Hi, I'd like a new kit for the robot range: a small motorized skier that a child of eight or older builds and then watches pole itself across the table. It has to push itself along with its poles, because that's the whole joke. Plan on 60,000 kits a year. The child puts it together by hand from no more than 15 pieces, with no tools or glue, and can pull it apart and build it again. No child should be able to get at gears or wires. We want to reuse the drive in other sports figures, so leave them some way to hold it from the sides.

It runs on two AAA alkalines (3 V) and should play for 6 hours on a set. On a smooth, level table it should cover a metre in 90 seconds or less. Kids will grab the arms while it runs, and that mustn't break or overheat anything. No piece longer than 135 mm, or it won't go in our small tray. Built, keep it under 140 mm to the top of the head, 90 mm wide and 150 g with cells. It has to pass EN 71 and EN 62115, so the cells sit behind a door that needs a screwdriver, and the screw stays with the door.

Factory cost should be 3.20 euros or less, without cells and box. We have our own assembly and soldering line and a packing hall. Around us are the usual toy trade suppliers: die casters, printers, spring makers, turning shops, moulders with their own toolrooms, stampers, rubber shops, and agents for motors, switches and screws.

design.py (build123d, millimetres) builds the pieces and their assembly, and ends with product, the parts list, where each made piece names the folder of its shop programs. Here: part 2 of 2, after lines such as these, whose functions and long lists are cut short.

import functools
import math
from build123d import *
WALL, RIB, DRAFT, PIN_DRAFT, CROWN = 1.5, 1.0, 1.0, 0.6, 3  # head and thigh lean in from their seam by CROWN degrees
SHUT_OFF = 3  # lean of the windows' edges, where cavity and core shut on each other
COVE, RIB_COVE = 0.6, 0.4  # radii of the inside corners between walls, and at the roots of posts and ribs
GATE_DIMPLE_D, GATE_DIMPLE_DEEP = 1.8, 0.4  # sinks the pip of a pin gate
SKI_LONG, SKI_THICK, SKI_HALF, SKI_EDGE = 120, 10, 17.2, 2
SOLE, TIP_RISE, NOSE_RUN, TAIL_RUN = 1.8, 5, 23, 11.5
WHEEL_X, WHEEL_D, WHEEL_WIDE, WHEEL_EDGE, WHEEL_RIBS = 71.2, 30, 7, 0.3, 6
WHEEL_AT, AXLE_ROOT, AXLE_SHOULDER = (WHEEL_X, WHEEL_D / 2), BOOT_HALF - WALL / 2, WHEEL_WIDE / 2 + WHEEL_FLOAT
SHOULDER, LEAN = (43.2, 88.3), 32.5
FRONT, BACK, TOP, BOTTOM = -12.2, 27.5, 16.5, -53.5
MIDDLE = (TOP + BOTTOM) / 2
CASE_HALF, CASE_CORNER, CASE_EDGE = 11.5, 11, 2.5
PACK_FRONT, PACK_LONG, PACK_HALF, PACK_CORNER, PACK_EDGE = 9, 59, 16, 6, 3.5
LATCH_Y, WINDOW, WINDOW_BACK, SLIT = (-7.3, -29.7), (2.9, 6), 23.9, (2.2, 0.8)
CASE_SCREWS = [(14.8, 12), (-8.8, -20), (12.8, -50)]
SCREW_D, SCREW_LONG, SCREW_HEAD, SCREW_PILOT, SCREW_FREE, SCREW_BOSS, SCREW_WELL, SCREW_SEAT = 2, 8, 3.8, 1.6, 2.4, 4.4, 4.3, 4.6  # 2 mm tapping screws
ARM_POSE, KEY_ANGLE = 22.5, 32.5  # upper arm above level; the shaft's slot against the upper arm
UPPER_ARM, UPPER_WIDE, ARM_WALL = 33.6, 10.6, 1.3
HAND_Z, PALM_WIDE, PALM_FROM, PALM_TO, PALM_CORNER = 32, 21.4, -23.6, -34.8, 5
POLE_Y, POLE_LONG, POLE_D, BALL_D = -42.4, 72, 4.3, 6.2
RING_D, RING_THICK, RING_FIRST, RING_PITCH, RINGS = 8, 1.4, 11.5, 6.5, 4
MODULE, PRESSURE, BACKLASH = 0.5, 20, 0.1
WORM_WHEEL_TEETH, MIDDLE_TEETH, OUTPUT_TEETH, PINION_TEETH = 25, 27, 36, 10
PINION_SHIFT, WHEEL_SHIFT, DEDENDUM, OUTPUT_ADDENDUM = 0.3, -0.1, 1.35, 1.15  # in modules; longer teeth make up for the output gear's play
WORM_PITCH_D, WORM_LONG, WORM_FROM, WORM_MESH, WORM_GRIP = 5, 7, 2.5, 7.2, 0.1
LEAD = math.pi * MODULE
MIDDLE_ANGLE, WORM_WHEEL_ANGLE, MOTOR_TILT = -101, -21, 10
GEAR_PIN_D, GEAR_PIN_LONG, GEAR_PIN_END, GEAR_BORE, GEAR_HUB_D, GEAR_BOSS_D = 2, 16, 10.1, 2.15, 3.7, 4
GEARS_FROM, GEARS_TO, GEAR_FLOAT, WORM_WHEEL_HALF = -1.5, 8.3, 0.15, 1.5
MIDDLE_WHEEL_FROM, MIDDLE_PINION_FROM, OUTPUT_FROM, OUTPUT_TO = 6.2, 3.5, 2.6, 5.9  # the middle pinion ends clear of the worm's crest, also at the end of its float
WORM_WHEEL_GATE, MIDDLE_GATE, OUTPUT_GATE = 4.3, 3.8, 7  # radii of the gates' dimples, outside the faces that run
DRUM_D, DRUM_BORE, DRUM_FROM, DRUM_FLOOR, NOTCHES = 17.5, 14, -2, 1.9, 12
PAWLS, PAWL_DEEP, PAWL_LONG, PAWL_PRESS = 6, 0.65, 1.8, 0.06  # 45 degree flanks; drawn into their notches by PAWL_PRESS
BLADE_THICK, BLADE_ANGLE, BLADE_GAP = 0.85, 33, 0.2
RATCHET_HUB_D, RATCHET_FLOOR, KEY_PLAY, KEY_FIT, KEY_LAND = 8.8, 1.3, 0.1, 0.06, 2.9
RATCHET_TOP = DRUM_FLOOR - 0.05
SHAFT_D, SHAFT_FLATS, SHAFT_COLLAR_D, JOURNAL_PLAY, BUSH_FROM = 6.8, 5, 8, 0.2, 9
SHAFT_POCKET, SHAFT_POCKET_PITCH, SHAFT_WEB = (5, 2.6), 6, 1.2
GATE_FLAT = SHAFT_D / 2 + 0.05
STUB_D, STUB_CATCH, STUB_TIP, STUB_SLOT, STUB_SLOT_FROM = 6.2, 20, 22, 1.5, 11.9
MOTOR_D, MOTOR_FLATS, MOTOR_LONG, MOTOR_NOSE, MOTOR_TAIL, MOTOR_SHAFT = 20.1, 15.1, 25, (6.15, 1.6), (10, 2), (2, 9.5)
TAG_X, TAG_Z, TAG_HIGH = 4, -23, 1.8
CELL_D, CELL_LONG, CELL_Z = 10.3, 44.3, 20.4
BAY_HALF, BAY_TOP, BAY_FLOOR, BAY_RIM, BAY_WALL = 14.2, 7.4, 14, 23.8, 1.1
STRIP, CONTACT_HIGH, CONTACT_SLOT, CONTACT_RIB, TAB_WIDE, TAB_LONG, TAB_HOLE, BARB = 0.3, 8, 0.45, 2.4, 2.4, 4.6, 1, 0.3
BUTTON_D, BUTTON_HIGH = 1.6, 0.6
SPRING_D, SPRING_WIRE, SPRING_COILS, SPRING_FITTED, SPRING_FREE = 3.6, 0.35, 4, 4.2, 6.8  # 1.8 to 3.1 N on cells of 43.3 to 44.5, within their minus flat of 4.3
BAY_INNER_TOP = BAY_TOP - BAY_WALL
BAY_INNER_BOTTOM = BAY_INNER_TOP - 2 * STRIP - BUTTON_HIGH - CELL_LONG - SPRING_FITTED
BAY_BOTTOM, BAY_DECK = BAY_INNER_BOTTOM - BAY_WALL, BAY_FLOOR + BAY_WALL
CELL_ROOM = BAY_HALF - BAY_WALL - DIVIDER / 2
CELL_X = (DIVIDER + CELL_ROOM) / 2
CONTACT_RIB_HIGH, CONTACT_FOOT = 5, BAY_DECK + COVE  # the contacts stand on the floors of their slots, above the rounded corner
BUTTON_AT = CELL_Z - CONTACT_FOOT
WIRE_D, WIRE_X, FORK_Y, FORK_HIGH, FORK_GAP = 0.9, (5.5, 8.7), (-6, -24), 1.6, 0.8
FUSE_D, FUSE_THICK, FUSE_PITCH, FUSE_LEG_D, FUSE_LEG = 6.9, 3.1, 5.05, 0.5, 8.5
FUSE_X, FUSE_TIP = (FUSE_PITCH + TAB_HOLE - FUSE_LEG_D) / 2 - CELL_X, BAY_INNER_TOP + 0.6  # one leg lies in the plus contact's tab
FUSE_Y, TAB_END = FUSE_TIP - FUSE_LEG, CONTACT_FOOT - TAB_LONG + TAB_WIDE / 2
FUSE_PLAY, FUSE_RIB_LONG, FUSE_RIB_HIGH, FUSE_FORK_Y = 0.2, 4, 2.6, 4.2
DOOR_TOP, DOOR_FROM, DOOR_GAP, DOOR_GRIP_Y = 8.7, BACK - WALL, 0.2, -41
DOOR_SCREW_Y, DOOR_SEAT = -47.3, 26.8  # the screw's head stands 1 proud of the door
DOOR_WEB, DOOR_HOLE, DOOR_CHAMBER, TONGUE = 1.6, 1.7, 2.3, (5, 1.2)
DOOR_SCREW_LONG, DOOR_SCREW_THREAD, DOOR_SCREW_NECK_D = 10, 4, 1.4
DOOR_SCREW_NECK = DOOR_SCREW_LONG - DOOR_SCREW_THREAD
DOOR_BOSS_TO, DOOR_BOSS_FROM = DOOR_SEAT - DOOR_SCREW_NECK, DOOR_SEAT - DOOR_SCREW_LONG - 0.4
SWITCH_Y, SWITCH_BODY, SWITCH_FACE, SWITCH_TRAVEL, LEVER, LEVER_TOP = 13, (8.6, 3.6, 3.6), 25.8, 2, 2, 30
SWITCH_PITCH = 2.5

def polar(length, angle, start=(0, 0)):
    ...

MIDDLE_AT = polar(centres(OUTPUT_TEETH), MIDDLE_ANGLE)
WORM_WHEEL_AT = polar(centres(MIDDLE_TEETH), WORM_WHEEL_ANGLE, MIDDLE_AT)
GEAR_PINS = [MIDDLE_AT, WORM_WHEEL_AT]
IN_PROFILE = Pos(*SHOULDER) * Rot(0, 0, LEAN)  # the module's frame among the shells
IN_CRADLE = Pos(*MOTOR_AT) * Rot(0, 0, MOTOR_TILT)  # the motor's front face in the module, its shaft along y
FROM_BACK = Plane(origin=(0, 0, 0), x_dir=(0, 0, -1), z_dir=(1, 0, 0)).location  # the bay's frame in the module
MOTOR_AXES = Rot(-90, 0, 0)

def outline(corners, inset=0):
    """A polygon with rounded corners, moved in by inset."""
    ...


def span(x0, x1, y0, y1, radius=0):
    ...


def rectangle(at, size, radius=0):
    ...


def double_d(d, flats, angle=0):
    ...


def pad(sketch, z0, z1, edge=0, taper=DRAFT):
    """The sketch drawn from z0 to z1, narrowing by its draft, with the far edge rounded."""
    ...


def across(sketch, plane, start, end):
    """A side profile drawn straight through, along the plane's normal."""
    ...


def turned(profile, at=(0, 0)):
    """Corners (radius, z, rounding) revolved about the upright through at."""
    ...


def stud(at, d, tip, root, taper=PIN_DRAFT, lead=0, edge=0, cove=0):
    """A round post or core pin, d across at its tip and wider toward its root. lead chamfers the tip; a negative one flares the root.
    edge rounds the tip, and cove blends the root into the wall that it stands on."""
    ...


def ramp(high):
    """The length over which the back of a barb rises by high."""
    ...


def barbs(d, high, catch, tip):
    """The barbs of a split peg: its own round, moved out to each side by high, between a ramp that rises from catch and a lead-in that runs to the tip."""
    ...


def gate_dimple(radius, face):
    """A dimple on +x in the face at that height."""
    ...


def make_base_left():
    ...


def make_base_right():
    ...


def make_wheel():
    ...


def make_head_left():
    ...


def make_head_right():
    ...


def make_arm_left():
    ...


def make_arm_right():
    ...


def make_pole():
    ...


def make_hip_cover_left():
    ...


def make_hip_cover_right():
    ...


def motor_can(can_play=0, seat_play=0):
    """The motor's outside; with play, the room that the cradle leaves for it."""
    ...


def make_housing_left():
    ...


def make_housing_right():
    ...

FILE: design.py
# ---------------------------------------------------------------- drive

def teeth(count, shift, addendum):
    """An involute gear's outline, with a tooth on +x."""
    pressure, r = math.radians(PRESSURE), MODULE * count / 2
    base, tip, root = r * math.cos(pressure), r + MODULE * (addendum + shift), r - MODULE * (DEDENDUM - shift)
    thick = LEAD / 2 + 2 * shift * MODULE * math.tan(pressure) - BACKLASH / 2

    def flank(radius, angle, way):
        roll = math.acos(min(base / radius, 1))
        return polar(radius, angle + way * math.degrees(thick / (2 * r) + math.tan(pressure) - pressure - math.tan(roll) + roll))

    start, step = max(base, root), 360 / count
    with BuildLine() as tooth:
        for way in (-1, 1):
            ThreePointArc(*[flank(radius, 0, way) for radius in (start, start + 0.45 * (tip - start), tip)])
            if root < base:
                Line(flank(root, 0, way), flank(base, 0, way))
        ThreePointArc(flank(tip, 0, -1), (tip, 0), flank(tip, 0, 1))
        ThreePointArc(flank(root, 0, 1), polar(root, step / 2), flank(root, step, -1))
    with BuildSketch() as sketch:
        make_face([edge.rotate(Axis.Z, k * step) for k in range(count) for edge in tooth.edges()])
    return sketch.sketch


def toothed(count, shift, z0, z1, addendum=1):
    return across(teeth(count, shift, addendum), Plane.XY, z0, z1)


def ring_recess(inner, outer, floor, mouth):
    return turned([(inner, mouth), (outer, mouth), (outer - 0.1, floor), (inner + 0.1, floor)])


def make_worm():
    """Single start, right hand; the thread faces +x at z = 0."""
    r, slope = WORM_PITCH_D / 2, math.tan(math.radians(PRESSURE))
    root, over, gap = r - 1.25 * MODULE, r + MODULE + 0.1, LEAD / 4 + BACKLASH / 5
    groove = [(radius, LEAD / 2 + way * (gap + (radius - r) * slope)) for radius, way in ((root, -1), (over, -1), (over, 1), (root, 1))]
    with BuildPart() as turn:
        with BuildLine() as path:
            Helix(LEAD, LEAD, r)
        sweep(Plane.XZ * outline(groove), path.wire(), is_frenet=True)
    with BuildPart() as part:
        add(turned([(0, 0), (r, 0), (r + MODULE, MODULE), (r + MODULE, WORM_LONG - MODULE), (r, WORM_LONG), (0, WORM_LONG)]))
        for k in range(-1, math.ceil(WORM_LONG / LEAD)):
            add(turn.part.moved(Pos(0, 0, k * LEAD)), mode=Mode.SUBTRACT)
        add(stud((0, 0), MOTOR_SHAFT[0] - WORM_GRIP, WORM_LONG, 0, 0, -0.2), mode=Mode.SUBTRACT)
    return part.part


def make_worm_wheel():
    with BuildPart() as part:
        add(toothed(WORM_WHEEL_TEETH, WHEEL_SHIFT, -WORM_WHEEL_HALF, WORM_WHEEL_HALF))
        add(stud((0, 0), MODULE * (PINION_TEETH + 3), MIDDLE_WHEEL_FROM - 1, WORM_WHEEL_HALF))
        add(toothed(PINION_TEETH, PINION_SHIFT, MIDDLE_WHEEL_FROM - 1, GEARS_TO))
        add([ring_recess(GEAR_BOSS_D / 2, WORM_WHEEL_GATE - GATE_DIMPLE_D / 2 - 0.3, 0, -WORM_WHEEL_HALF), gate_dimple(WORM_WHEEL_GATE, -WORM_WHEEL_HALF)], mode=Mode.SUBTRACT)
        add(stud((0, 0), GEAR_BORE, GEARS_FROM, GEARS_TO, 0, -0.2), mode=Mode.SUBTRACT)
    return part.part


def make_middle_gear():
    with BuildPart() as part:
        add(toothed(MIDDLE_TEETH, WHEEL_SHIFT, MIDDLE_WHEEL_FROM, GEARS_TO))
        add(toothed(PINION_TEETH, PINION_SHIFT, MIDDLE_PINION_FROM, MIDDLE_WHEEL_FROM))
        add(stud((0, 0), GEAR_HUB_D + 0.1, GEARS_FROM, MIDDLE_PINION_FROM))
        add(gate_dimple(MIDDLE_GATE, GEARS_TO), mode=Mode.SUBTRACT)
        add(stud((0, 0), GEAR_BORE, GEARS_FROM, GEARS_TO, 0, -0.2), mode=Mode.SUBTRACT)
    return part.part


def pawl_outline(press, rounded):
    """A tooth on +x whose flanks meet 0.1 further out than PAWL_DEEP beyond the drum's bore."""
    root, point = DRUM_BORE / 2 - BLADE_GAP - BLADE_THICK / 2, DRUM_BORE / 2 + PAWL_DEEP + 0.1 + press
    return outline([(root, root - point), (point, 0, rounded), (root, point - root)])


def make_output_gear():
    """Free on the shaft; its notched drum is the outer half of the slip clutch."""
    bore, notch = DRUM_BORE / 2, pawl_outline(0, 0.1)
    with BuildPart() as part:
        add(stud((0, 0), DRUM_D - 0.1, DRUM_FROM, OUTPUT_FROM))
        add(toothed(OUTPUT_TEETH, WHEEL_SHIFT, OUTPUT_FROM, OUTPUT_TO, OUTPUT_ADDENDUM))
        with BuildSketch(Plane.XY.offset(DRUM_FROM)):
            Circle(bore)
            with PolarLocations(0, NOTCHES):
                add(notch)
        extrude(amount=DRUM_FLOOR - DRUM_FROM, mode=Mode.SUBTRACT)
        add(turned([(0, DRUM_FROM), (bore + PAWL_DEEP + 0.1, DRUM_FROM), (bore - 0.1, DRUM_FROM + 1.2), (0, DRUM_FROM + 1.2)]), mode=Mode.SUBTRACT)
        add([ring_recess(SHAFT_D / 2 + 1.1, OUTPUT_GATE - GATE_DIMPLE_D / 2 - 0.3, DRUM_FLOOR + WALL, OUTPUT_TO), gate_dimple(OUTPUT_GATE, OUTPUT_TO)], mode=Mode.SUBTRACT)
        add(stud((0, 0), SHAFT_D + JOURNAL_PLAY, OUTPUT_TO, DRUM_FLOOR, 0), mode=Mode.SUBTRACT)
    return part.part


def ratchet_cone(inset, bottom, edge=0):
    """The cone of the blades; the mould shuts off on it between them."""
    return stud((0, 0), DRUM_BORE - 2 * (BLADE_GAP + inset) - 2 * (RATCHET_TOP - bottom) * math.tan(math.radians(SHUT_OFF)), bottom, RATCHET_TOP, SHUT_OFF, edge=edge)


def make_ratchet():
    """Keyed on the shaft's flats; its hub is the shaft's left journal. Six blades of 2.8 N/mm hold their pawls in the drum's notches, and let go
    either way after 0.64 of lift: at 0.085 N m in grease, or 0.07 with the drum swollen by damp and moulded 0.1 large."""
    bottom = GEAR_FLOAT - BUSH_FROM
    floor, key = bottom + RATCHET_FLOOR, double_d(SHAFT_D + KEY_FIT, SHAFT_FLATS + KEY_FIT)
    with BuildPart() as blade:
        add(ratchet_cone(0, bottom))
        add(pad(outline([(0, 0), *[polar(DRUM_D, way * BLADE_ANGLE / 2) for way in (-1, 1)]]), floor, RATCHET_TOP, taper=PIN_DRAFT), mode=Mode.INTERSECT)
        add(ratchet_cone(BLADE_THICK, floor, RIB_COVE), mode=Mode.SUBTRACT)
        add(across(pawl_outline(PAWL_PRESS, 0.25), Plane.XY, RATCHET_TOP - PAWL_LONG, RATCHET_TOP))
    with BuildPart() as part:
        add(ratchet_cone(0, bottom))
        split(bisect_by=Plane.XY.offset(floor), keep=Keep.BOTTOM)
        with PolarLocations(0, PAWLS):
            add(blade.part)
        add([stud((0, 0), RATCHET_HUB_D, RATCHET_TOP, floor, cove=RIB_COVE), stud((0, 0), RATCHET_HUB_D, -CASE_HALF, bottom, 0, 0.2, cove=RIB_COVE)])
        add([across(key, Plane.XY, -CASE_HALF, KEY_LAND - CASE_HALF), pad(key, KEY_LAND - CASE_HALF, RATCHET_TOP, taper=-PIN_DRAFT)], mode=Mode.SUBTRACT)
        # a notch across the journal's end sinks the gate, clear of the arm's sleeve
        add(pad(span(0, RATCHET_HUB_D, -GATE_DIMPLE_D / 2, GATE_DIMPLE_D / 2), -CASE_HALF, GATE_DIMPLE_DEEP - CASE_HALF, taper=14), mode=Mode.SUBTRACT)
    return part.part


def make_output_shaft():
    r, stub, step = SHAFT_D / 2, STUB_D / 2, CASE_HALF + 0.2
    crest = STUB_CATCH + ramp(r - stub)
    end = [(r, step), (stub, step), (stub, crest), (0, crest)]
    with BuildPart() as part:
        add(turned([*[(x, -z) for x, z in reversed(end)], *end]))
        add([barbs(STUB_D, r - stub, way * STUB_CATCH, way * STUB_TIP) for way in (1, -1)])
        extrude(double_d(SHAFT_D + 1, SHAFT_FLATS), STUB_TIP, both=True, mode=Mode.INTERSECT)
        add(stud((0, 0), SHAFT_D, DRUM_FLOOR, step, 0))
        # the collar has a flat that sinks the gate
        with BuildSketch(Plane.XY.offset(OUTPUT_TO + 0.05)):
            Circle(SHAFT_COLLAR_D / 2)
            add(span(-r, r, GATE_FLAT, SHAFT_COLLAR_D), mode=Mode.SUBTRACT)
        extrude(amount=BUSH_FROM - GEAR_FLOAT - OUTPUT_TO - 0.05)
        for way in (1, -1):
            add(across(span(-STUB_SLOT / 2, STUB_SLOT / 2, way * STUB_SLOT_FROM, way * (STUB_TIP + 2), 0.5), Plane.YZ, -r, r), mode=Mode.SUBTRACT)
            # cored from both sides down to a web
            for z in (-SHAFT_POCKET_PITCH, 0, SHAFT_POCKET_PITCH):
                add(pad(rectangle((z, 0), SHAFT_POCKET, 0.5), way * (r + 0.6), way * SHAFT_WEB / 2).moved(Rot(0, 90, 0)), mode=Mode.SUBTRACT)
    return part.part


# ---------------------------------------------------------------- battery bay, contacts and door

def bay_room(x0, x1, y0, y1, floor, radius=COVE):
    """A pocket from the bay's rim down to floor, with its corners rounded by radius. Its sizes hold at the deck."""
    lean = (BAY_RIM - BAY_DECK) * math.tan(math.radians(PIN_DRAFT))
    with BuildPart() as part:
        add(pad(span(x0 - lean, x1 + lean, y0 - lean, y1 + lean), BAY_RIM, floor, taper=PIN_DRAFT))
        if radius:
            fillet(part.edges() - part.edges().group_by(Axis.Z)[-1], radius)
    return part.part


def make_battery_bay():
    inner, rib_top = BAY_HALF - BAY_WALL, BAY_DECK + CONTACT_RIB_HIGH
    low, high = BAY_INNER_BOTTOM + CONTACT_SLOT + RIB, BAY_INNER_TOP - CONTACT_SLOT - RIB
    ends = [high, *[y + way * RIB / 2 for y in LATCH_Y for way in (1, -1)], low]
    with BuildPart() as part:
        add(pad(span(-BAY_HALF, BAY_HALF, BAY_BOTTOM, BAY_TOP, 1), BAY_RIM, BAY_FLOOR, 0.8, PIN_DRAFT))
        for x in (-CELL_X, CELL_X):
            x0, x1 = x - CELL_ROOM / 2, x + CELL_ROOM / 2
            # each cell's room beside the divider: three pockets, with two saddles between them
            add([bay_room(x0, x1, y0, y1, BAY_DECK) for y1, y0 in zip(ends[::2], ends[1::2])] + [bay_room(x0, x1, low, high, CELL_Z - 2)], mode=Mode.SUBTRACT)
            add(across(Pos(x, CELL_Z) * double_d(CELL_D + 0.2, CELL_D + 1), Plane.XZ, -high + 2, -low - 2), mode=Mode.SUBTRACT)
            # its ends, between the ribs that hold the contacts' edges and keep a reversed cell off the button; a plus pole of 0.8 still reaches it
            add([bay_room(x0 + CONTACT_RIB, x1 - CONTACT_RIB, y0, y1, BAY_DECK) for y0, y1 in ((BAY_INNER_BOTTOM, low + 2), (high - 2, BAY_INNER_TOP))], mode=Mode.SUBTRACT)
            add(bay_room(x0, x1, BAY_INNER_BOTTOM, BAY_INNER_TOP, rib_top, 0), mode=Mode.SUBTRACT)
            # the contacts' slots stay square, for their barbs
            add(bay_room(x0, x1, BAY_INNER_TOP - CONTACT_SLOT, BAY_INNER_TOP, CONTACT_FOOT, 0), mode=Mode.SUBTRACT)
        add(bay_room(-inner, inner, BAY_INNER_BOTTOM, BAY_INNER_BOTTOM + CONTACT_SLOT, CONTACT_FOOT, 0), mode=Mode.SUBTRACT)
        add(bay_room(-inner, inner, BAY_INNER_BOTTOM, low + COVE + RIB, rib_top, 0), mode=Mode.SUBTRACT)
        # forks under the floor that grip the motor's leads, clear of the gears
        near, far = WIRE_X
        for y in FORK_Y:
            for x0, x1 in ((near - FORK_GAP / 2 - RIB, near - FORK_GAP / 2), (near + FORK_GAP / 2, far - FORK_GAP / 2), (far + FORK_GAP / 2, far + FORK_GAP / 2 + RIB)):
                add(pad(span(x0, x1, y - RIB / 2, y + RIB / 2), BAY_FLOOR, BAY_FLOOR - FORK_HIGH))
        # a pocket for the fuse, and a fork that holds its free leg where the lead is soldered on
        for x, y, wide, long in ((FUSE_X, FUSE_Y, FUSE_D + FUSE_PLAY, FUSE_RIB_LONG), (FUSE_X + FUSE_PITCH / 2, FUSE_FORK_Y, FUSE_LEG_D, 2 * RIB)):
            add([pad(rectangle((x + way * (wide + RIB) / 2, y), (RIB, long)), BAY_FLOOR, BAY_FLOOR - FUSE_RIB_HIGH) for way in (1, -1)])
        for x in (-CELL_X, CELL_X):
            add(pad(rectangle((x, BAY_INNER_TOP - 0.5), (TAB_WIDE + 0.6, 1)), CONTACT_FOOT, BAY_FLOOR, taper=0), mode=Mode.SUBTRACT)
        # latches that stand in the housing's windows
        for y in LATCH_Y:
            for way in (1, -1):
                add(pad(span(way * (BAY_HALF - 0.5), way * (PACK_HALF - 0.2), y - WINDOW[1] / 2 + 0.6, y + WINDOW[1] / 2 - 0.6), BAY_RIM, WINDOW_BACK - WINDOW[0] + 0.6))
        # the boss for the door's screw
        add(pad(span(-3.5, 3.5, DOOR_SCREW_Y - 2.8, BAY_BOTTOM + 0.5, 0.4), DOOR_BOSS_TO, DOOR_BOSS_TO - BAY_WALL))
        add(pad(span(-BAY_WALL, BAY_WALL, DOOR_SCREW_Y, BAY_BOTTOM + 0.5), DOOR_BOSS_TO, DOOR_BOSS_FROM + 0.5))
        add(stud((0, DOOR_SCREW_Y), SCREW_BOSS, DOOR_BOSS_FROM, DOOR_BOSS_TO))
        add(stud((0, DOOR_SCREW_Y), SCREW_PILOT - 0.05, DOOR_BOSS_FROM, DOOR_BOSS_TO, lead=-0.3), mode=Mode.SUBTRACT)
    return part.part


def contact_plate(half, tab):
    """The blank of a contact: a barb on each edge, and a solder tab below."""
    edge = half - BARB + 0.06
    side = [(edge, 0, 0.3), (edge, 1.5), (edge + BARB, 2.7), (edge + BARB, 3), (edge, 3.1), (edge, CONTACT_HIGH, 0.5)]
    if tab:
        side = [(TAB_WIDE / 2, -TAB_LONG, 0.6), (TAB_WIDE / 2, 0, 0.2), *side]
    return side + [(-x, *rest) for x, *rest in reversed(side)]

def contact(half, tab, places):
    """Each embossed button meets a cell's plus pole, or centres a spring."""
    with BuildPart() as part:
        with BuildSketch():
            add(outline(contact_plate(half, tab)))
            if tab:
                with Locations((0, TAB_WIDE / 2 - TAB_LONG)):
                    Circle(TAB_HOLE / 2, mode=Mode.SUBTRACT)
        extrude(amount=STRIP)
        for z, mode in ((STRIP, Mode.ADD), (0, Mode.SUBTRACT)):
            with Locations(*[(x, BUTTON_AT, z) for x in places]):
                Cone(BUTTON_D / 2 + BUTTON_HIGH, BUTTON_D / 2, BUTTON_HIGH, align=(Align.CENTER, Align.CENTER, Align.MIN), mode=mode)
    return part.part


def make_cell_contact():
    return contact(CELL_ROOM / 2, True, [0])


def make_bridge_contact():
    return contact(BAY_HALF - BAY_WALL, False, [-CELL_X, CELL_X])


def make_cell_spring():
    with BuildPart() as part:
        with BuildSketch():
            Circle(SPRING_D / 2)
            Circle(SPRING_D / 2 - SPRING_WIRE, mode=Mode.SUBTRACT)
        extrude(amount=SPRING_FITTED)
    return part.part


def make_battery_door():
    top, step, wide, narrow = DOOR_TOP - DOOR_GAP, MIDDLE - PACK_LONG / 2, PACK_HALF - 0.05, CASE_HALF - 0.05
    side = [(narrow, BOTTOM + DOOR_GAP, CASE_EDGE), (narrow, step + DOOR_GAP, 0.5), (wide, step + DOOR_GAP, PACK_EDGE), (wide, top, 0.8)]
    with BuildPart() as part:
        add(pad(outline(side + [(-x, y, r) for x, y, r in reversed(side)]), DOOR_FROM, BACK, 0.6))
        add(pad(rectangle((0, DOOR_GRIP_Y), (10, 1.6), 0.7), BACK, BACK + 0.7, 0.5))
        # ribs that bear on the bay's rim, and the tongue that hooks under the housing
        for x in (BAY_WALL / 2 - BAY_HALF, BAY_HALF - BAY_WALL / 2):
            add(pad(span(x - 0.6, x + 0.6, BAY_BOTTOM + 4, BAY_TOP - 3), DOOR_FROM, BAY_RIM + 0.05))
        add(pad(span(-TONGUE[0] / 2, TONGUE[0] / 2, BAY_TOP - 0.6, top), DOOR_FROM, DOOR_FROM - 0.5))
        add(pad(span(-TONGUE[0] / 2 + 0.1, TONGUE[0] / 2 - 0.1, BAY_TOP - 0.5, DOOR_TOP + TONGUE[1], 0.4), DOOR_FROM - 0.1, DOOR_FROM - 1.3))
        # the screw's head lies in a shallow cup; the tube under it bears on the bay's boss, and takes in the loosened screw's thread
        at, web = (0, DOOR_SCREW_Y), DOOR_SEAT - DOOR_WEB
        add([stud(at, SCREW_WELL + 2, web, DOOR_FROM), stud(at, SCREW_BOSS, DOOR_BOSS_TO, web)])
        add([stud(at, SCREW_WELL, DOOR_SEAT, BACK), stud(at, DOOR_HOLE, web, DOOR_SEAT, 0, -0.2), stud(at, DOOR_CHAMBER, web, DOOR_BOSS_TO)], mode=Mode.SUBTRACT)
    return part.part


# ---------------------------------------------------------------- bought parts

def make_motor():
    with BuildPart() as part:
        add(motor_can())
        with Locations((-TAG_X, MOTOR_FLATS / 2, TAG_Z), (TAG_X, MOTOR_FLATS / 2, TAG_Z)):
            Box(0.3, 2 * TAG_HIGH, 1.6)
        add(stud((0, 0), MOTOR_SHAFT[0] + 0.06, -MOTOR_LONG - 1, MOTOR_NOSE[1], 0), mode=Mode.SUBTRACT)
    return part.part


def make_motor_shaft():
    return stud((0, 0), MOTOR_SHAFT[0], MOTOR_SHAFT[1], -MOTOR_LONG - 0.9, 0, 0.2)


def make_capacitor():
    with BuildPart() as part:
        Box(3.8, 1.6, 2.4)
        fillet(part.edges(), 0.6)
        Cylinder(0.25, 2 * TAG_X - 0.3, rotation=(0, 90, 0))
    return part.part


def make_fuse():
    """A radial resettable fuse: a disc with two legs along y."""
    with BuildPart() as part:
        Cylinder(FUSE_D / 2, FUSE_THICK)
        fillet(part.edges().filter_by(GeomType.CIRCLE), 0.6)
        with BuildSketch(Plane.XZ):
            with GridLocations(FUSE_PITCH, 0, 2, 1):
                Circle(FUSE_LEG_D / 2)
        extrude(amount=-FUSE_LEG)
    return part.part


def make_switch():
    with BuildPart() as part:
        Box(*SWITCH_BODY, align=(Align.CENTER, Align.CENTER, Align.MAX))
        with Locations((0, 0, -SWITCH_BODY[2])):
            with GridLocations(SWITCH_PITCH, 0, 3, 1):
                Box(0.6, 0.3, 3, align=(Align.CENTER, Align.CENTER, Align.MAX))
        Box(LEVER + SWITCH_TRAVEL, LEVER + 0.1, 1, mode=Mode.SUBTRACT)
        with Locations((0, 0, -1.1)):
            Box(LEVER + SWITCH_TRAVEL + 3, LEVER + 0.7, 1.3, mode=Mode.SUBTRACT)
    return part.part


def make_switch_lever():
    with BuildPart() as part:
        with Locations((0, 0, -1.1)):
            Box(LEVER + 2.6, LEVER + 0.6, 1.2)
            Box(LEVER, LEVER, LEVER_TOP - SWITCH_FACE + 1.1, align=(Align.CENTER, Align.CENTER, Align.MIN))
    return part.part


def make_cell():
    r, shoulder, nub = CELL_D / 2, CELL_LONG - 1.2, 1.85
    return turned([(0, 0), (r, 0, 0.5), (r, shoulder, 0.5), (nub, shoulder), (nub, CELL_LONG), (0, CELL_LONG)])


def make_gear_pin():
    r = GEAR_PIN_D / 2
    return turned([(0, 0), (r - 0.2, 0), (r, 0.2), (r, GEAR_PIN_LONG - 0.2), (r - 0.2, GEAR_PIN_LONG), (0, GEAR_PIN_LONG)])


def tapping_screw(length, point):
    r, head = SCREW_D / 2, SCREW_HEAD / 2
    with BuildPart() as part:
        add(turned([(0, -length), (r - point / 2, -length), (r, point - length), (r, 0), (head, 0), (head, 1.66, 0.8), (0, 1.66)]))
        for size in ((2.1, 0.5), (0.5, 2.1)):
            add(pad(rectangle((0, 0), size), 1.7, 0.7, taper=5), mode=Mode.SUBTRACT)
    return part.part


def make_housing_screw():
    return tapping_screw(SCREW_LONG, 1.6)


def make_door_screw():
    neck, r = DOOR_SCREW_NECK_D / 2, SCREW_D / 2
    with BuildPart() as part:
        add(tapping_screw(DOOR_SCREW_LONG, 0.6))
        add(turned([(neck, 0), (r + 0.1, 0), (r + 0.1, -DOOR_SCREW_NECK), (neck, -DOOR_SCREW_NECK)]), mode=Mode.SUBTRACT)
    return part.part


# ---------------------------------------------------------------- assembly

# At rest the ski tips forward about the wheel until the curve of its nose touches the floor.
# It is a toy for a level floor: it stands on a slope of 24 degrees along the ski, but rocks off its one wheel at 4 across it.
NOSE_RADIUS = (NOSE_RUN**2 + TIP_RISE**2) / (2 * TIP_RISE) + SKI_THICK / 2
NOSE_CENTRE = (SKI_THICK / 2 + NOSE_RUN - WHEEL_X, SOLE + NOSE_RADIUS - WHEEL_D / 2)
TIP = math.degrees(math.atan2(NOSE_CENTRE[0], NOSE_CENTRE[1]) + math.acos((NOSE_RADIUS - WHEEL_D / 2) / math.hypot(*NOSE_CENTRE)))
PROFILE = Plane.XZ.location * Pos(*WHEEL_AT) * Rot(0, 0, TIP) * Pos(-WHEEL_X, -WHEEL_D / 2)
TORSO = PROFILE * IN_PROFILE
ARMS = TORSO * Rot(0, 0, ARM_POSE - LEAN)
POLE_FROM = UPPER_ARM - RING_FIRST - 1.5 * RING_PITCH

BAY = TORSO * FROM_BACK
MOTOR = TORSO * IN_CRADLE * MOTOR_AXES
FROM_RIGHT = Rot(180, 0, 0)
SPRING_SEATS = [BAY * Pos(CELL_X, BAY_INNER_TOP - STRIP, CELL_Z) * Rot(90, 0, 0), BAY * Pos(-CELL_X, BAY_INNER_BOTTOM + STRIP, CELL_Z) * Rot(-90, 0, 0)]

# Each gear is turned so that its teeth stand in the gaps of the last one.
SHAFT_TURN = ARM_POSE + KEY_ANGLE - LEAN
MIDDLE_TURN = MIDDLE_ANGLE + 180 + (180 - OUTPUT_TEETH * (SHAFT_TURN - MIDDLE_ANGLE)) / PINION_TEETH
WORM_WHEEL_TURN = WORM_WHEEL_ANGLE + 180 + (180 - MIDDLE_TEETH * (MIDDLE_TURN - WORM_WHEEL_ANGLE)) / PINION_TEETH
WORM_TURN = WORM_WHEEL_TEETH * (WORM_WHEEL_TURN - 180 - MOTOR_TILT) - 360 * (WORM_MESH - WORM_FROM) / LEAD - 180
SHAFT = TORSO * Rot(0, 0, SHAFT_TURN) * FROM_RIGHT


def spot(frame, x=0, y=0, z=0):
    return [round(v, 3) for v in (frame * Pos(x, y, z)).position]


def heading(frame, x=0, y=0, z=0):
    return [round(v, 5) for v in ((frame * Pos(x, y, z)).position - frame.position).normalized()]


def lead(colour, *points):
    """A 28 AWG wire through (frame, place, direction) points."""
    return {"d": WIRE_D, "finish": f"{colour} plastic", "through": [["frame", spot(frame, *at), heading(frame, *way)] for frame, at, way in points]}


def made(name, material, finish, **more):
    return {name: {"folder": name.lower().replace(" ", "_"), "material": material, "finish": finish, **more}}


BLUE, LIGHT_BLUE, WHITE, NATURAL = "#0a6f9f plastic", "#27a9de plastic", "#e6e4df plastic", "#f4f2ec plastic"
LEFT, RIGHT = [0, -1, 0], [0, 1, 0]
# The poles reach 8 mm further than the shoulder is high: each stroke rears the skier onto its tail and pushes it on by a stride.
# Hard balls grip only if they sweep slowly. At this speed a stroke lasts 0.65 s and makes 65 mm at a friction of 0.3, and 73 to 38 from 0.18 to 0.42.
ARM_SPEED, STRIDE = 80, 65
STROKE = [(248, 0), (270, 0.2), (283, 0.4), (300, 0.8), (310, 1), (360, 1)]  # the arms' angle, and the share of the stride made by then
PIN_END, TAG_END = SWITCH_FACE - SWITCH_BODY[2] - 2.2, MOTOR_FLATS / 2 + TAG_HIGH - 0.6
LANE, GATE = BAY_FLOOR - FORK_HIGH / 2, BAY_TOP + 0.7  # the leads run under the bay's floor and past its top end

if __name__ == "__main__":
    pole, gear_pin, housing_screw = make_pole(), make_gear_pin(), make_housing_screw()
    cell, cell_contact, cell_spring = make_cell(), make_cell_contact(), make_cell_spring()
    assembly = Compound(children=[
        PROFILE * make_base_left(),  # Base left-1
        PROFILE * make_base_right(),  # Base right-1
        PROFILE * Pos(*WHEEL_AT) * make_wheel(),  # Wheel-1
        PROFILE * make_head_left(),  # Head left-1
        PROFILE * make_head_right(),  # Head right-1
        TORSO * make_housing_left(),  # Housing left-1
        TORSO * make_housing_right(),  # Housing right-1
        TORSO * make_hip_cover_left(),  # Hip cover left-1
        TORSO * make_hip_cover_right(),  # Hip cover right-1
        ARMS * make_arm_left(),  # Arm left-1
        ARMS * make_arm_right(),  # Arm right-1
        *[ARMS * Pos(POLE_FROM, POLE_Y, z) * Rot(0, 90, 0) * pole for z in (HAND_Z, -HAND_Z)],  # Pole
        SHAFT * make_output_shaft(),  # Output shaft-1
        SHAFT * make_output_gear(),  # Output gear-1
        SHAFT * make_ratchet(),  # Ratchet-1
        TORSO * Pos(*MIDDLE_AT) * Rot(0, 0, MIDDLE_TURN) * FROM_RIGHT * make_middle_gear(),  # Middle gear-1
        TORSO * Pos(*WORM_WHEEL_AT) * Rot(0, 0, WORM_WHEEL_TURN) * FROM_RIGHT * make_worm_wheel(),  # Worm wheel-1
        *[TORSO * Pos(*at, -GEAR_PIN_END) * gear_pin for at in GEAR_PINS],  # Gear pin
        MOTOR * Pos(0, 0, WORM_FROM) * Rot(0, 0, WORM_TURN) * make_worm(),  # Worm-1
        MOTOR * make_motor(),  # Motor-1
        MOTOR * make_motor_shaft(),  # Motor shaft-1
        MOTOR * Pos(0, MOTOR_FLATS / 2 + 0.9, TAG_Z - 0.4) * make_capacitor(),  # Capacitor-1
        BAY * make_battery_bay(),  # Battery bay-1
        *[BAY * Pos(x, BAY_INNER_TOP, CONTACT_FOOT) * Rot(90, 0, 0) * cell_contact for x in (-CELL_X, CELL_X)],  # Cell contact
        BAY * Pos(0, BAY_INNER_BOTTOM, CONTACT_FOOT) * Rot(0, 0, 180) * Rot(90, 0, 0) * make_bridge_contact(),  # Bridge contact-1
        *[seat * cell_spring for seat in SPRING_SEATS],  # Cell spring
        *[seat * Pos(0, 0, SPRING_FITTED) * cell for seat in SPRING_SEATS],  # Cell
        BAY * Pos(FUSE_X, FUSE_Y, TAB_END) * make_fuse(),  # Fuse-1
        BAY * make_battery_door(),  # Battery door-1
        BAY * Pos(0, DOOR_SCREW_Y, DOOR_SEAT) * make_door_screw(),  # Door screw-1
        BAY * Pos(0, SWITCH_Y, SWITCH_FACE) * make_switch(),  # Switch-1
        BAY * Pos(-SWITCH_TRAVEL / 2, SWITCH_Y, SWITCH_FACE) * make_switch_lever(),  # Switch lever-1
        *[TORSO * Pos(*at, -SCREW_SEAT) * FROM_RIGHT * housing_screw for at in CASE_SCREWS],  # Housing screw
    ])

    motor, switch = "130 brushed DC motor with knurled shaft, 3 V 0.4 W, 3900 rpm free, stalls at 2.6 mN m and 0.43 A", "slide switch SPDT 8.6 x 3.6, 0.5 A 30 V"
    out_of_back, out_of_hand, down_the_bay = heading(BAY, z=1), heading(ARMS, y=-1), heading(BAY, y=-1)
    product = {
        "name": "Skier robot kit",
        "yearly": 60000,
        "pieces": {
            **made("Base left", "ABS", BLUE), **made("Base right", "ABS", BLUE), **made("Wheel", "ABS", LIGHT_BLUE),
            **made("Head left", "ABS", BLUE), **made("Head right", "ABS", BLUE),
            **made("Arm left", "ABS", BLUE), **made("Arm right", "ABS", BLUE), **made("Pole", "ABS", LIGHT_BLUE),
            **made("Hip cover left", "ABS", LIGHT_BLUE), **made("Hip cover right", "ABS", LIGHT_BLUE),
            **made("Housing left", "ABS", WHITE), **made("Housing right", "ABS", WHITE),
            **made("Battery bay", "ABS", WHITE), **made("Battery door", "ABS", WHITE),
            **made("Worm", "acetal (POM)", NATURAL), **made("Worm wheel", "PA6", NATURAL), **made("Middle gear", "acetal (POM)", NATURAL),
            **made("Output gear", "PA6", NATURAL), **made("Ratchet", "acetal (POM)", NATURAL), **made("Output shaft", "acetal (POM)", WHITE),
            **made("Cell contact", "steel DC01", "nickel"), **made("Bridge contact", "steel DC01", "nickel"), **made("Cell spring", "spring steel", "nickel"),
            "Motor": {"bought": motor, "material": "steel", "finish": "zinc steel", "grams": 15},
            "Motor shaft": {"bought": motor, "material": "steel", "finish": "steel", "grams": 1},
            "Capacitor": {"bought": "ceramic capacitor 100 nF 50 V", "material": "ceramic", "finish": "#d9a441 plastic", "grams": 0.1},
            "Fuse": {"bought": "resettable PTC fuse, radial, holds 0.2 A, opens at 0.4 A", "material": "PA6", "finish": "#d9b13b plastic", "grams": 0.3},
            "Switch": {"bought": switch, "material": "steel", "finish": "steel", "grams": 0.3},
            "Switch lever": {"bought": switch, "material": "PA6", "finish": "dark grey plastic", "grams": 0.05},
            "Cell": {"bought": "CELL AAA", "grams": 11.5},
            "Gear pin": {"bought": "ISO2338 2x16"},
            "Housing screw": {"bought": f"TAPPING {SCREW_D}x{SCREW_LONG}"},
            "Door screw": {"bought": "captive tapping screw 2 x 10 with 4 of thread, blunt, pan head, cross recess", "material": "steel", "finish": "zinc steel", "grams": 0.3,
                           "threads": [{"male": True, "d": SCREW_D, "pitch": -0.9, "from": [0, 0, -DOOR_SCREW_NECK], "to": [0, 0, -DOOR_SCREW_LONG]}]},
        },
        "bodies": {
            "frame": ["Base left-1"],
            "arms": ["Output shaft-1", "Output gear-1", "Ratchet-1", "Arm left-1", "Arm right-1", "Pole-1", "Pole-2"],
            "middle gear": ["Middle gear-1"],
            "worm wheel": ["Worm wheel-1"],
            "rotor": ["Motor shaft-1", "Worm-1"],
            "wheel": ["Wheel-1"],
            "lever": ["Switch lever-1"],
        },
        "joins": [
            ["Base right-1", "Base left-1", "press"], ["Head right-1", "Head left-1", "press"],
            ["Hip cover left-1", "Housing left-1", "snap"], ["Hip cover right-1", "Housing right-1", "snap"],
            ["Arm left-1", "Output shaft-1", "snap"], ["Arm right-1", "Output shaft-1", "snap"],
            ["Pole-1", "Arm left-1", "snap"], ["Pole-2", "Arm right-1", "snap"],
            ["Gear pin-1", "Housing left-1", "press"], ["Gear pin-2", "Housing left-1", "press"],
            ["Worm-1", "Motor shaft-1", "press"], ["Capacitor-1", "Motor-1", "solder"],
            *[[copy, "Battery bay-1", "press"] for copy in ("Cell contact-1", "Cell contact-2", "Bridge contact-1")],
            ["Cell spring-1", "Cell contact-2", "solder"], ["Cell spring-2", "Bridge contact-1", "solder"], ["Fuse-1", "Cell contact-1", "solder"],
        ],
        "joints": [
            {"name": "shoulder", "type": "hinge", "on": "frame", "moves": "arms", "at": spot(TORSO), "axis": LEFT},
            {"name": "middle gear", "type": "hinge", "on": "frame", "moves": "middle gear", "at": spot(TORSO, *MIDDLE_AT), "axis": LEFT},
            {"name": "worm wheel", "type": "hinge", "on": "frame", "moves": "worm wheel", "at": spot(TORSO, *WORM_WHEEL_AT), "axis": LEFT},
            {"name": "rotor", "type": "hinge", "on": "frame", "moves": "rotor", "at": spot(MOTOR), "axis": heading(MOTOR, z=1)},
            {"name": "wheel", "type": "hinge", "on": "frame", "moves": "wheel", "at": spot(PROFILE, *WHEEL_AT), "axis": LEFT},
            {"name": "switch", "type": "slide", "on": "frame", "moves": "lever", "at": spot(BAY, 0, SWITCH_Y, SWITCH_FACE), "axis": RIGHT,
             "range": [0, SWITCH_TRAVEL], "holds_by": ["Switch lever-1", "Switch-1"]},
        ],
        "stops": [{"joint": "switch", "at": at, "between": ["Switch lever-1", "Switch-1"]} for at in (0, SWITCH_TRAVEL)],
        "couples": [
            {"follows": "middle gear", "drive": "shoulder", "ratio": -OUTPUT_TEETH / PINION_TEETH, "between": ["Middle gear-1", "Output gear-1"]},
            {"follows": "worm wheel", "drive": "middle gear", "ratio": -MIDDLE_TEETH / PINION_TEETH, "between": ["Worm wheel-1", "Middle gear-1"]},
            {"follows": "rotor", "drive": "worm wheel", "ratio": WORM_WHEEL_TEETH, "between": ["Worm-1", "Worm wheel-1"]},
        ],
        "springs": [{"copy": f"Cell spring-{k}", "from": ["frame", spot(seat)], "to": ["frame", spot(seat, z=SPRING_FITTED)]} for k, seat in enumerate(SPRING_SEATS, 1)],
        # Through 243:1 in silicone grease at about 30%, the arms turn at 15.5 rpm free and 13 in the mean of a stroke. A stroke asks 0.04 N m
        # at its hardest (0.55 mN m of the motor; 0.05 N m on a rough floor), the clutch slips at 0.085, and the motor would stall at 0.135, or at 0.105 on cells run down to 2.4 V.
        "drives": [{"joint": "shoulder", "by": ["Motor-1", "Motor shaft-1"], "rated": 0.04, "peak": 0.08, "speed": ARM_SPEED}],
        "tools": [{"on": f"Pole-{k}", "at": spot(ARMS, POLE_FROM + POLE_LONG, POLE_Y, z), "payload_kg": 0} for k, z in ((1, HAND_Z), (2, -HAND_Z))],
        "rolls": {"along": [-1, 0, 0], "wheels": [["wheel", "Wheel-1"]]},
        # One rail: 3 V from two AAA cells in series through the bridge contact; 0.06 A on average, 0.12 A in the stroke, 0.21 A as the clutch slips.
        # Winding (7 ohms), fuse (2) and cells (0.4) keep the start and a stall to 0.34 A on fresh cells, within the switch's 0.5 A; stalled for good,
        # the motor takes 0.8 W and stays under 60 C. The fuse is there for a short, and opens below the switch's rating.
        # Plus contact - fuse - red lead - switch - red lead - motor - black lead - minus contact. The switch is the only stop;
        # 100 nF lies across the motor's tags. There is no board, sensor or brake. The leads are soldered, as in toys: they are laid in the bay's forks
        # before it goes in, and their four free ends then go to the motor's tags and the switch's upper pins, which face the open side.
        "cables": [
            lead("red", (BAY, (FUSE_X + FUSE_PITCH / 2, FUSE_TIP, TAB_END), (0, 1, 0.3)), (TORSO, (15.5, GATE + 0.4, 1), (1, 0.1, -0.2)),
                 (TORSO, (PIN_END, SWITCH_Y - 0.15, 0), (0.1, 1, 0))),
            lead("red", (TORSO, (PIN_END, SWITCH_Y - 0.15, -SWITCH_PITCH), (0, -1, 0)), (TORSO, (15, GATE, -2.8), (-1, 0, -0.1)), (TORSO, (11.6, 3.5, -3.8), (0, -1, -0.3)),
                 *[(BAY, (WIRE_X[0], y, LANE), (0, -1, 0)) for y in (*FORK_Y, -39.8)], (MOTOR, (7.5, 7.8, TAG_Z + 1.8), (-1, 0.5, 0.1)),
                 (MOTOR, (0, TAG_END, TAG_Z + 2.3), (-1, 0, 0)), (MOTOR, (0.15 - TAG_X, TAG_END, TAG_Z + 0.6), (-1, 0, -0.8))),
            lead("black", (BAY, (CELL_X, BAY_INNER_TOP - STRIP, TAB_END), (0, -1, 0)), *[(BAY, (WIRE_X[1], y, LANE), (0, -1, 0)) for y in (*FORK_Y, -40)],
                 (MOTOR, (8, TAG_END, TAG_Z), (-1, 0, 0)), (MOTOR, (TAG_X + 0.15, TAG_END, TAG_Z), (-1, 0, 0))),
        ],
        "order": [
            {"group": "motor", "steps": [
                {"put": ["Motor-1", "Motor shaft-1"]},
                {"put": ["Worm-1"], "from": heading(MOTOR, z=1), "travel": 10},
                {"put": ["Capacitor-1"], "from": RIGHT, "travel": 5}]},
            {"group": "minus", "steps": [{"put": ["Cell contact-2"]}, {"put": ["Cell spring-1"], "from": down_the_bay, "travel": 5}]},
            {"group": "bridge", "steps": [{"put": ["Bridge contact-1"]}, {"put": ["Cell spring-2"], "from": heading(BAY, y=1), "travel": 5}]},
            {"group": "bay", "steps": [
                {"put": ["Battery bay-1"]},
                *[{"put": [what], "from": out_of_back, "travel": 15} for what in ("Cell contact-1", "@minus", "@bridge")],
                {"put": ["Fuse-1"], "path": [[3 * v for v in down_the_bay], [-8 * v for v in out_of_back]]}]},
            {"group": "output", "steps": [
                {"put": ["Output shaft-1"]},
                {"put": ["Output gear-1"], "from": LEFT, "travel": 32},
                {"put": ["Ratchet-1"], "from": LEFT, "travel": 28}]},
            {"group": "module", "steps": [
                {"put": ["Housing left-1"]},
                {"put": ["Gear pin-1", "Gear pin-2"], "from": RIGHT, "travel": 16},
                {"put": ["@output"], "from": RIGHT, "travel": 36},
                {"put": ["Worm wheel-1"], "from": RIGHT, "travel": 25},
                {"put": ["@motor"], "from": RIGHT, "travel": 32},
                {"put": ["Middle gear-1"], "from": RIGHT, "travel": 25},
                {"put": ["Switch-1", "Switch lever-1"], "from": RIGHT, "travel": 30},
                {"put": ["@bay"], "from": RIGHT, "travel": 42},
                {"put": ["Housing right-1"], "from": RIGHT, "travel": 30},
                {"put": ["Housing screw-1", "Housing screw-2", "Housing screw-3"], "from": RIGHT, "travel": 25},
                {"put": ["Cell-1", "Cell-2"], "from": out_of_back, "travel": 16},
                {"put": ["Battery door-1"], "path": [[v * (TONGUE[1] + 0.15) for v in down_the_bay], [v * 12 for v in out_of_back]]},
                {"put": ["Door screw-1"], "from": out_of_back, "travel": 14}]},
            {"put": ["Base left-1"]},
            {"put": ["Wheel-1"], "from": RIGHT, "travel": 12},
            {"put": ["@module"], "from": RIGHT, "travel": 35},
            {"put": ["Base right-1"], "from": RIGHT, "travel": 30},
            {"put": ["Head left-1"], "from": LEFT, "travel": 30},
            {"put": ["Head right-1"], "from": RIGHT, "travel": 30},
            {"put": ["Hip cover left-1"], "from": LEFT, "travel": 15},
            {"put": ["Hip cover right-1"], "from": RIGHT, "travel": 15},
            {"put": ["Arm left-1"], "from": LEFT, "travel": 15},
            {"put": ["Arm right-1"], "from": RIGHT, "travel": 15},
            {"put": ["Pole-1", "Pole-2"], "from": out_of_hand, "travel": 14},
        ],
        "show": [
            {"move": {"switch": SWITCH_TRAVEL}, "seconds": 0.5},
            *[{"move": {"shoulder": angle, "roll": STRIDE * share}, "seconds": (angle - before) / ARM_SPEED, "steady": True}
              for (before, _), (angle, share) in zip([(0, 0), *STROKE], STROKE)],
            {"move": {"switch": 0}, "seconds": 0.5},
        ],
        "spec": {"grams": 110, "volts": 3, "watts": 0.4, "run_hours": 6, "loads": [{"joint": "shoulder", "newton_metres": 0.085}]},
    }
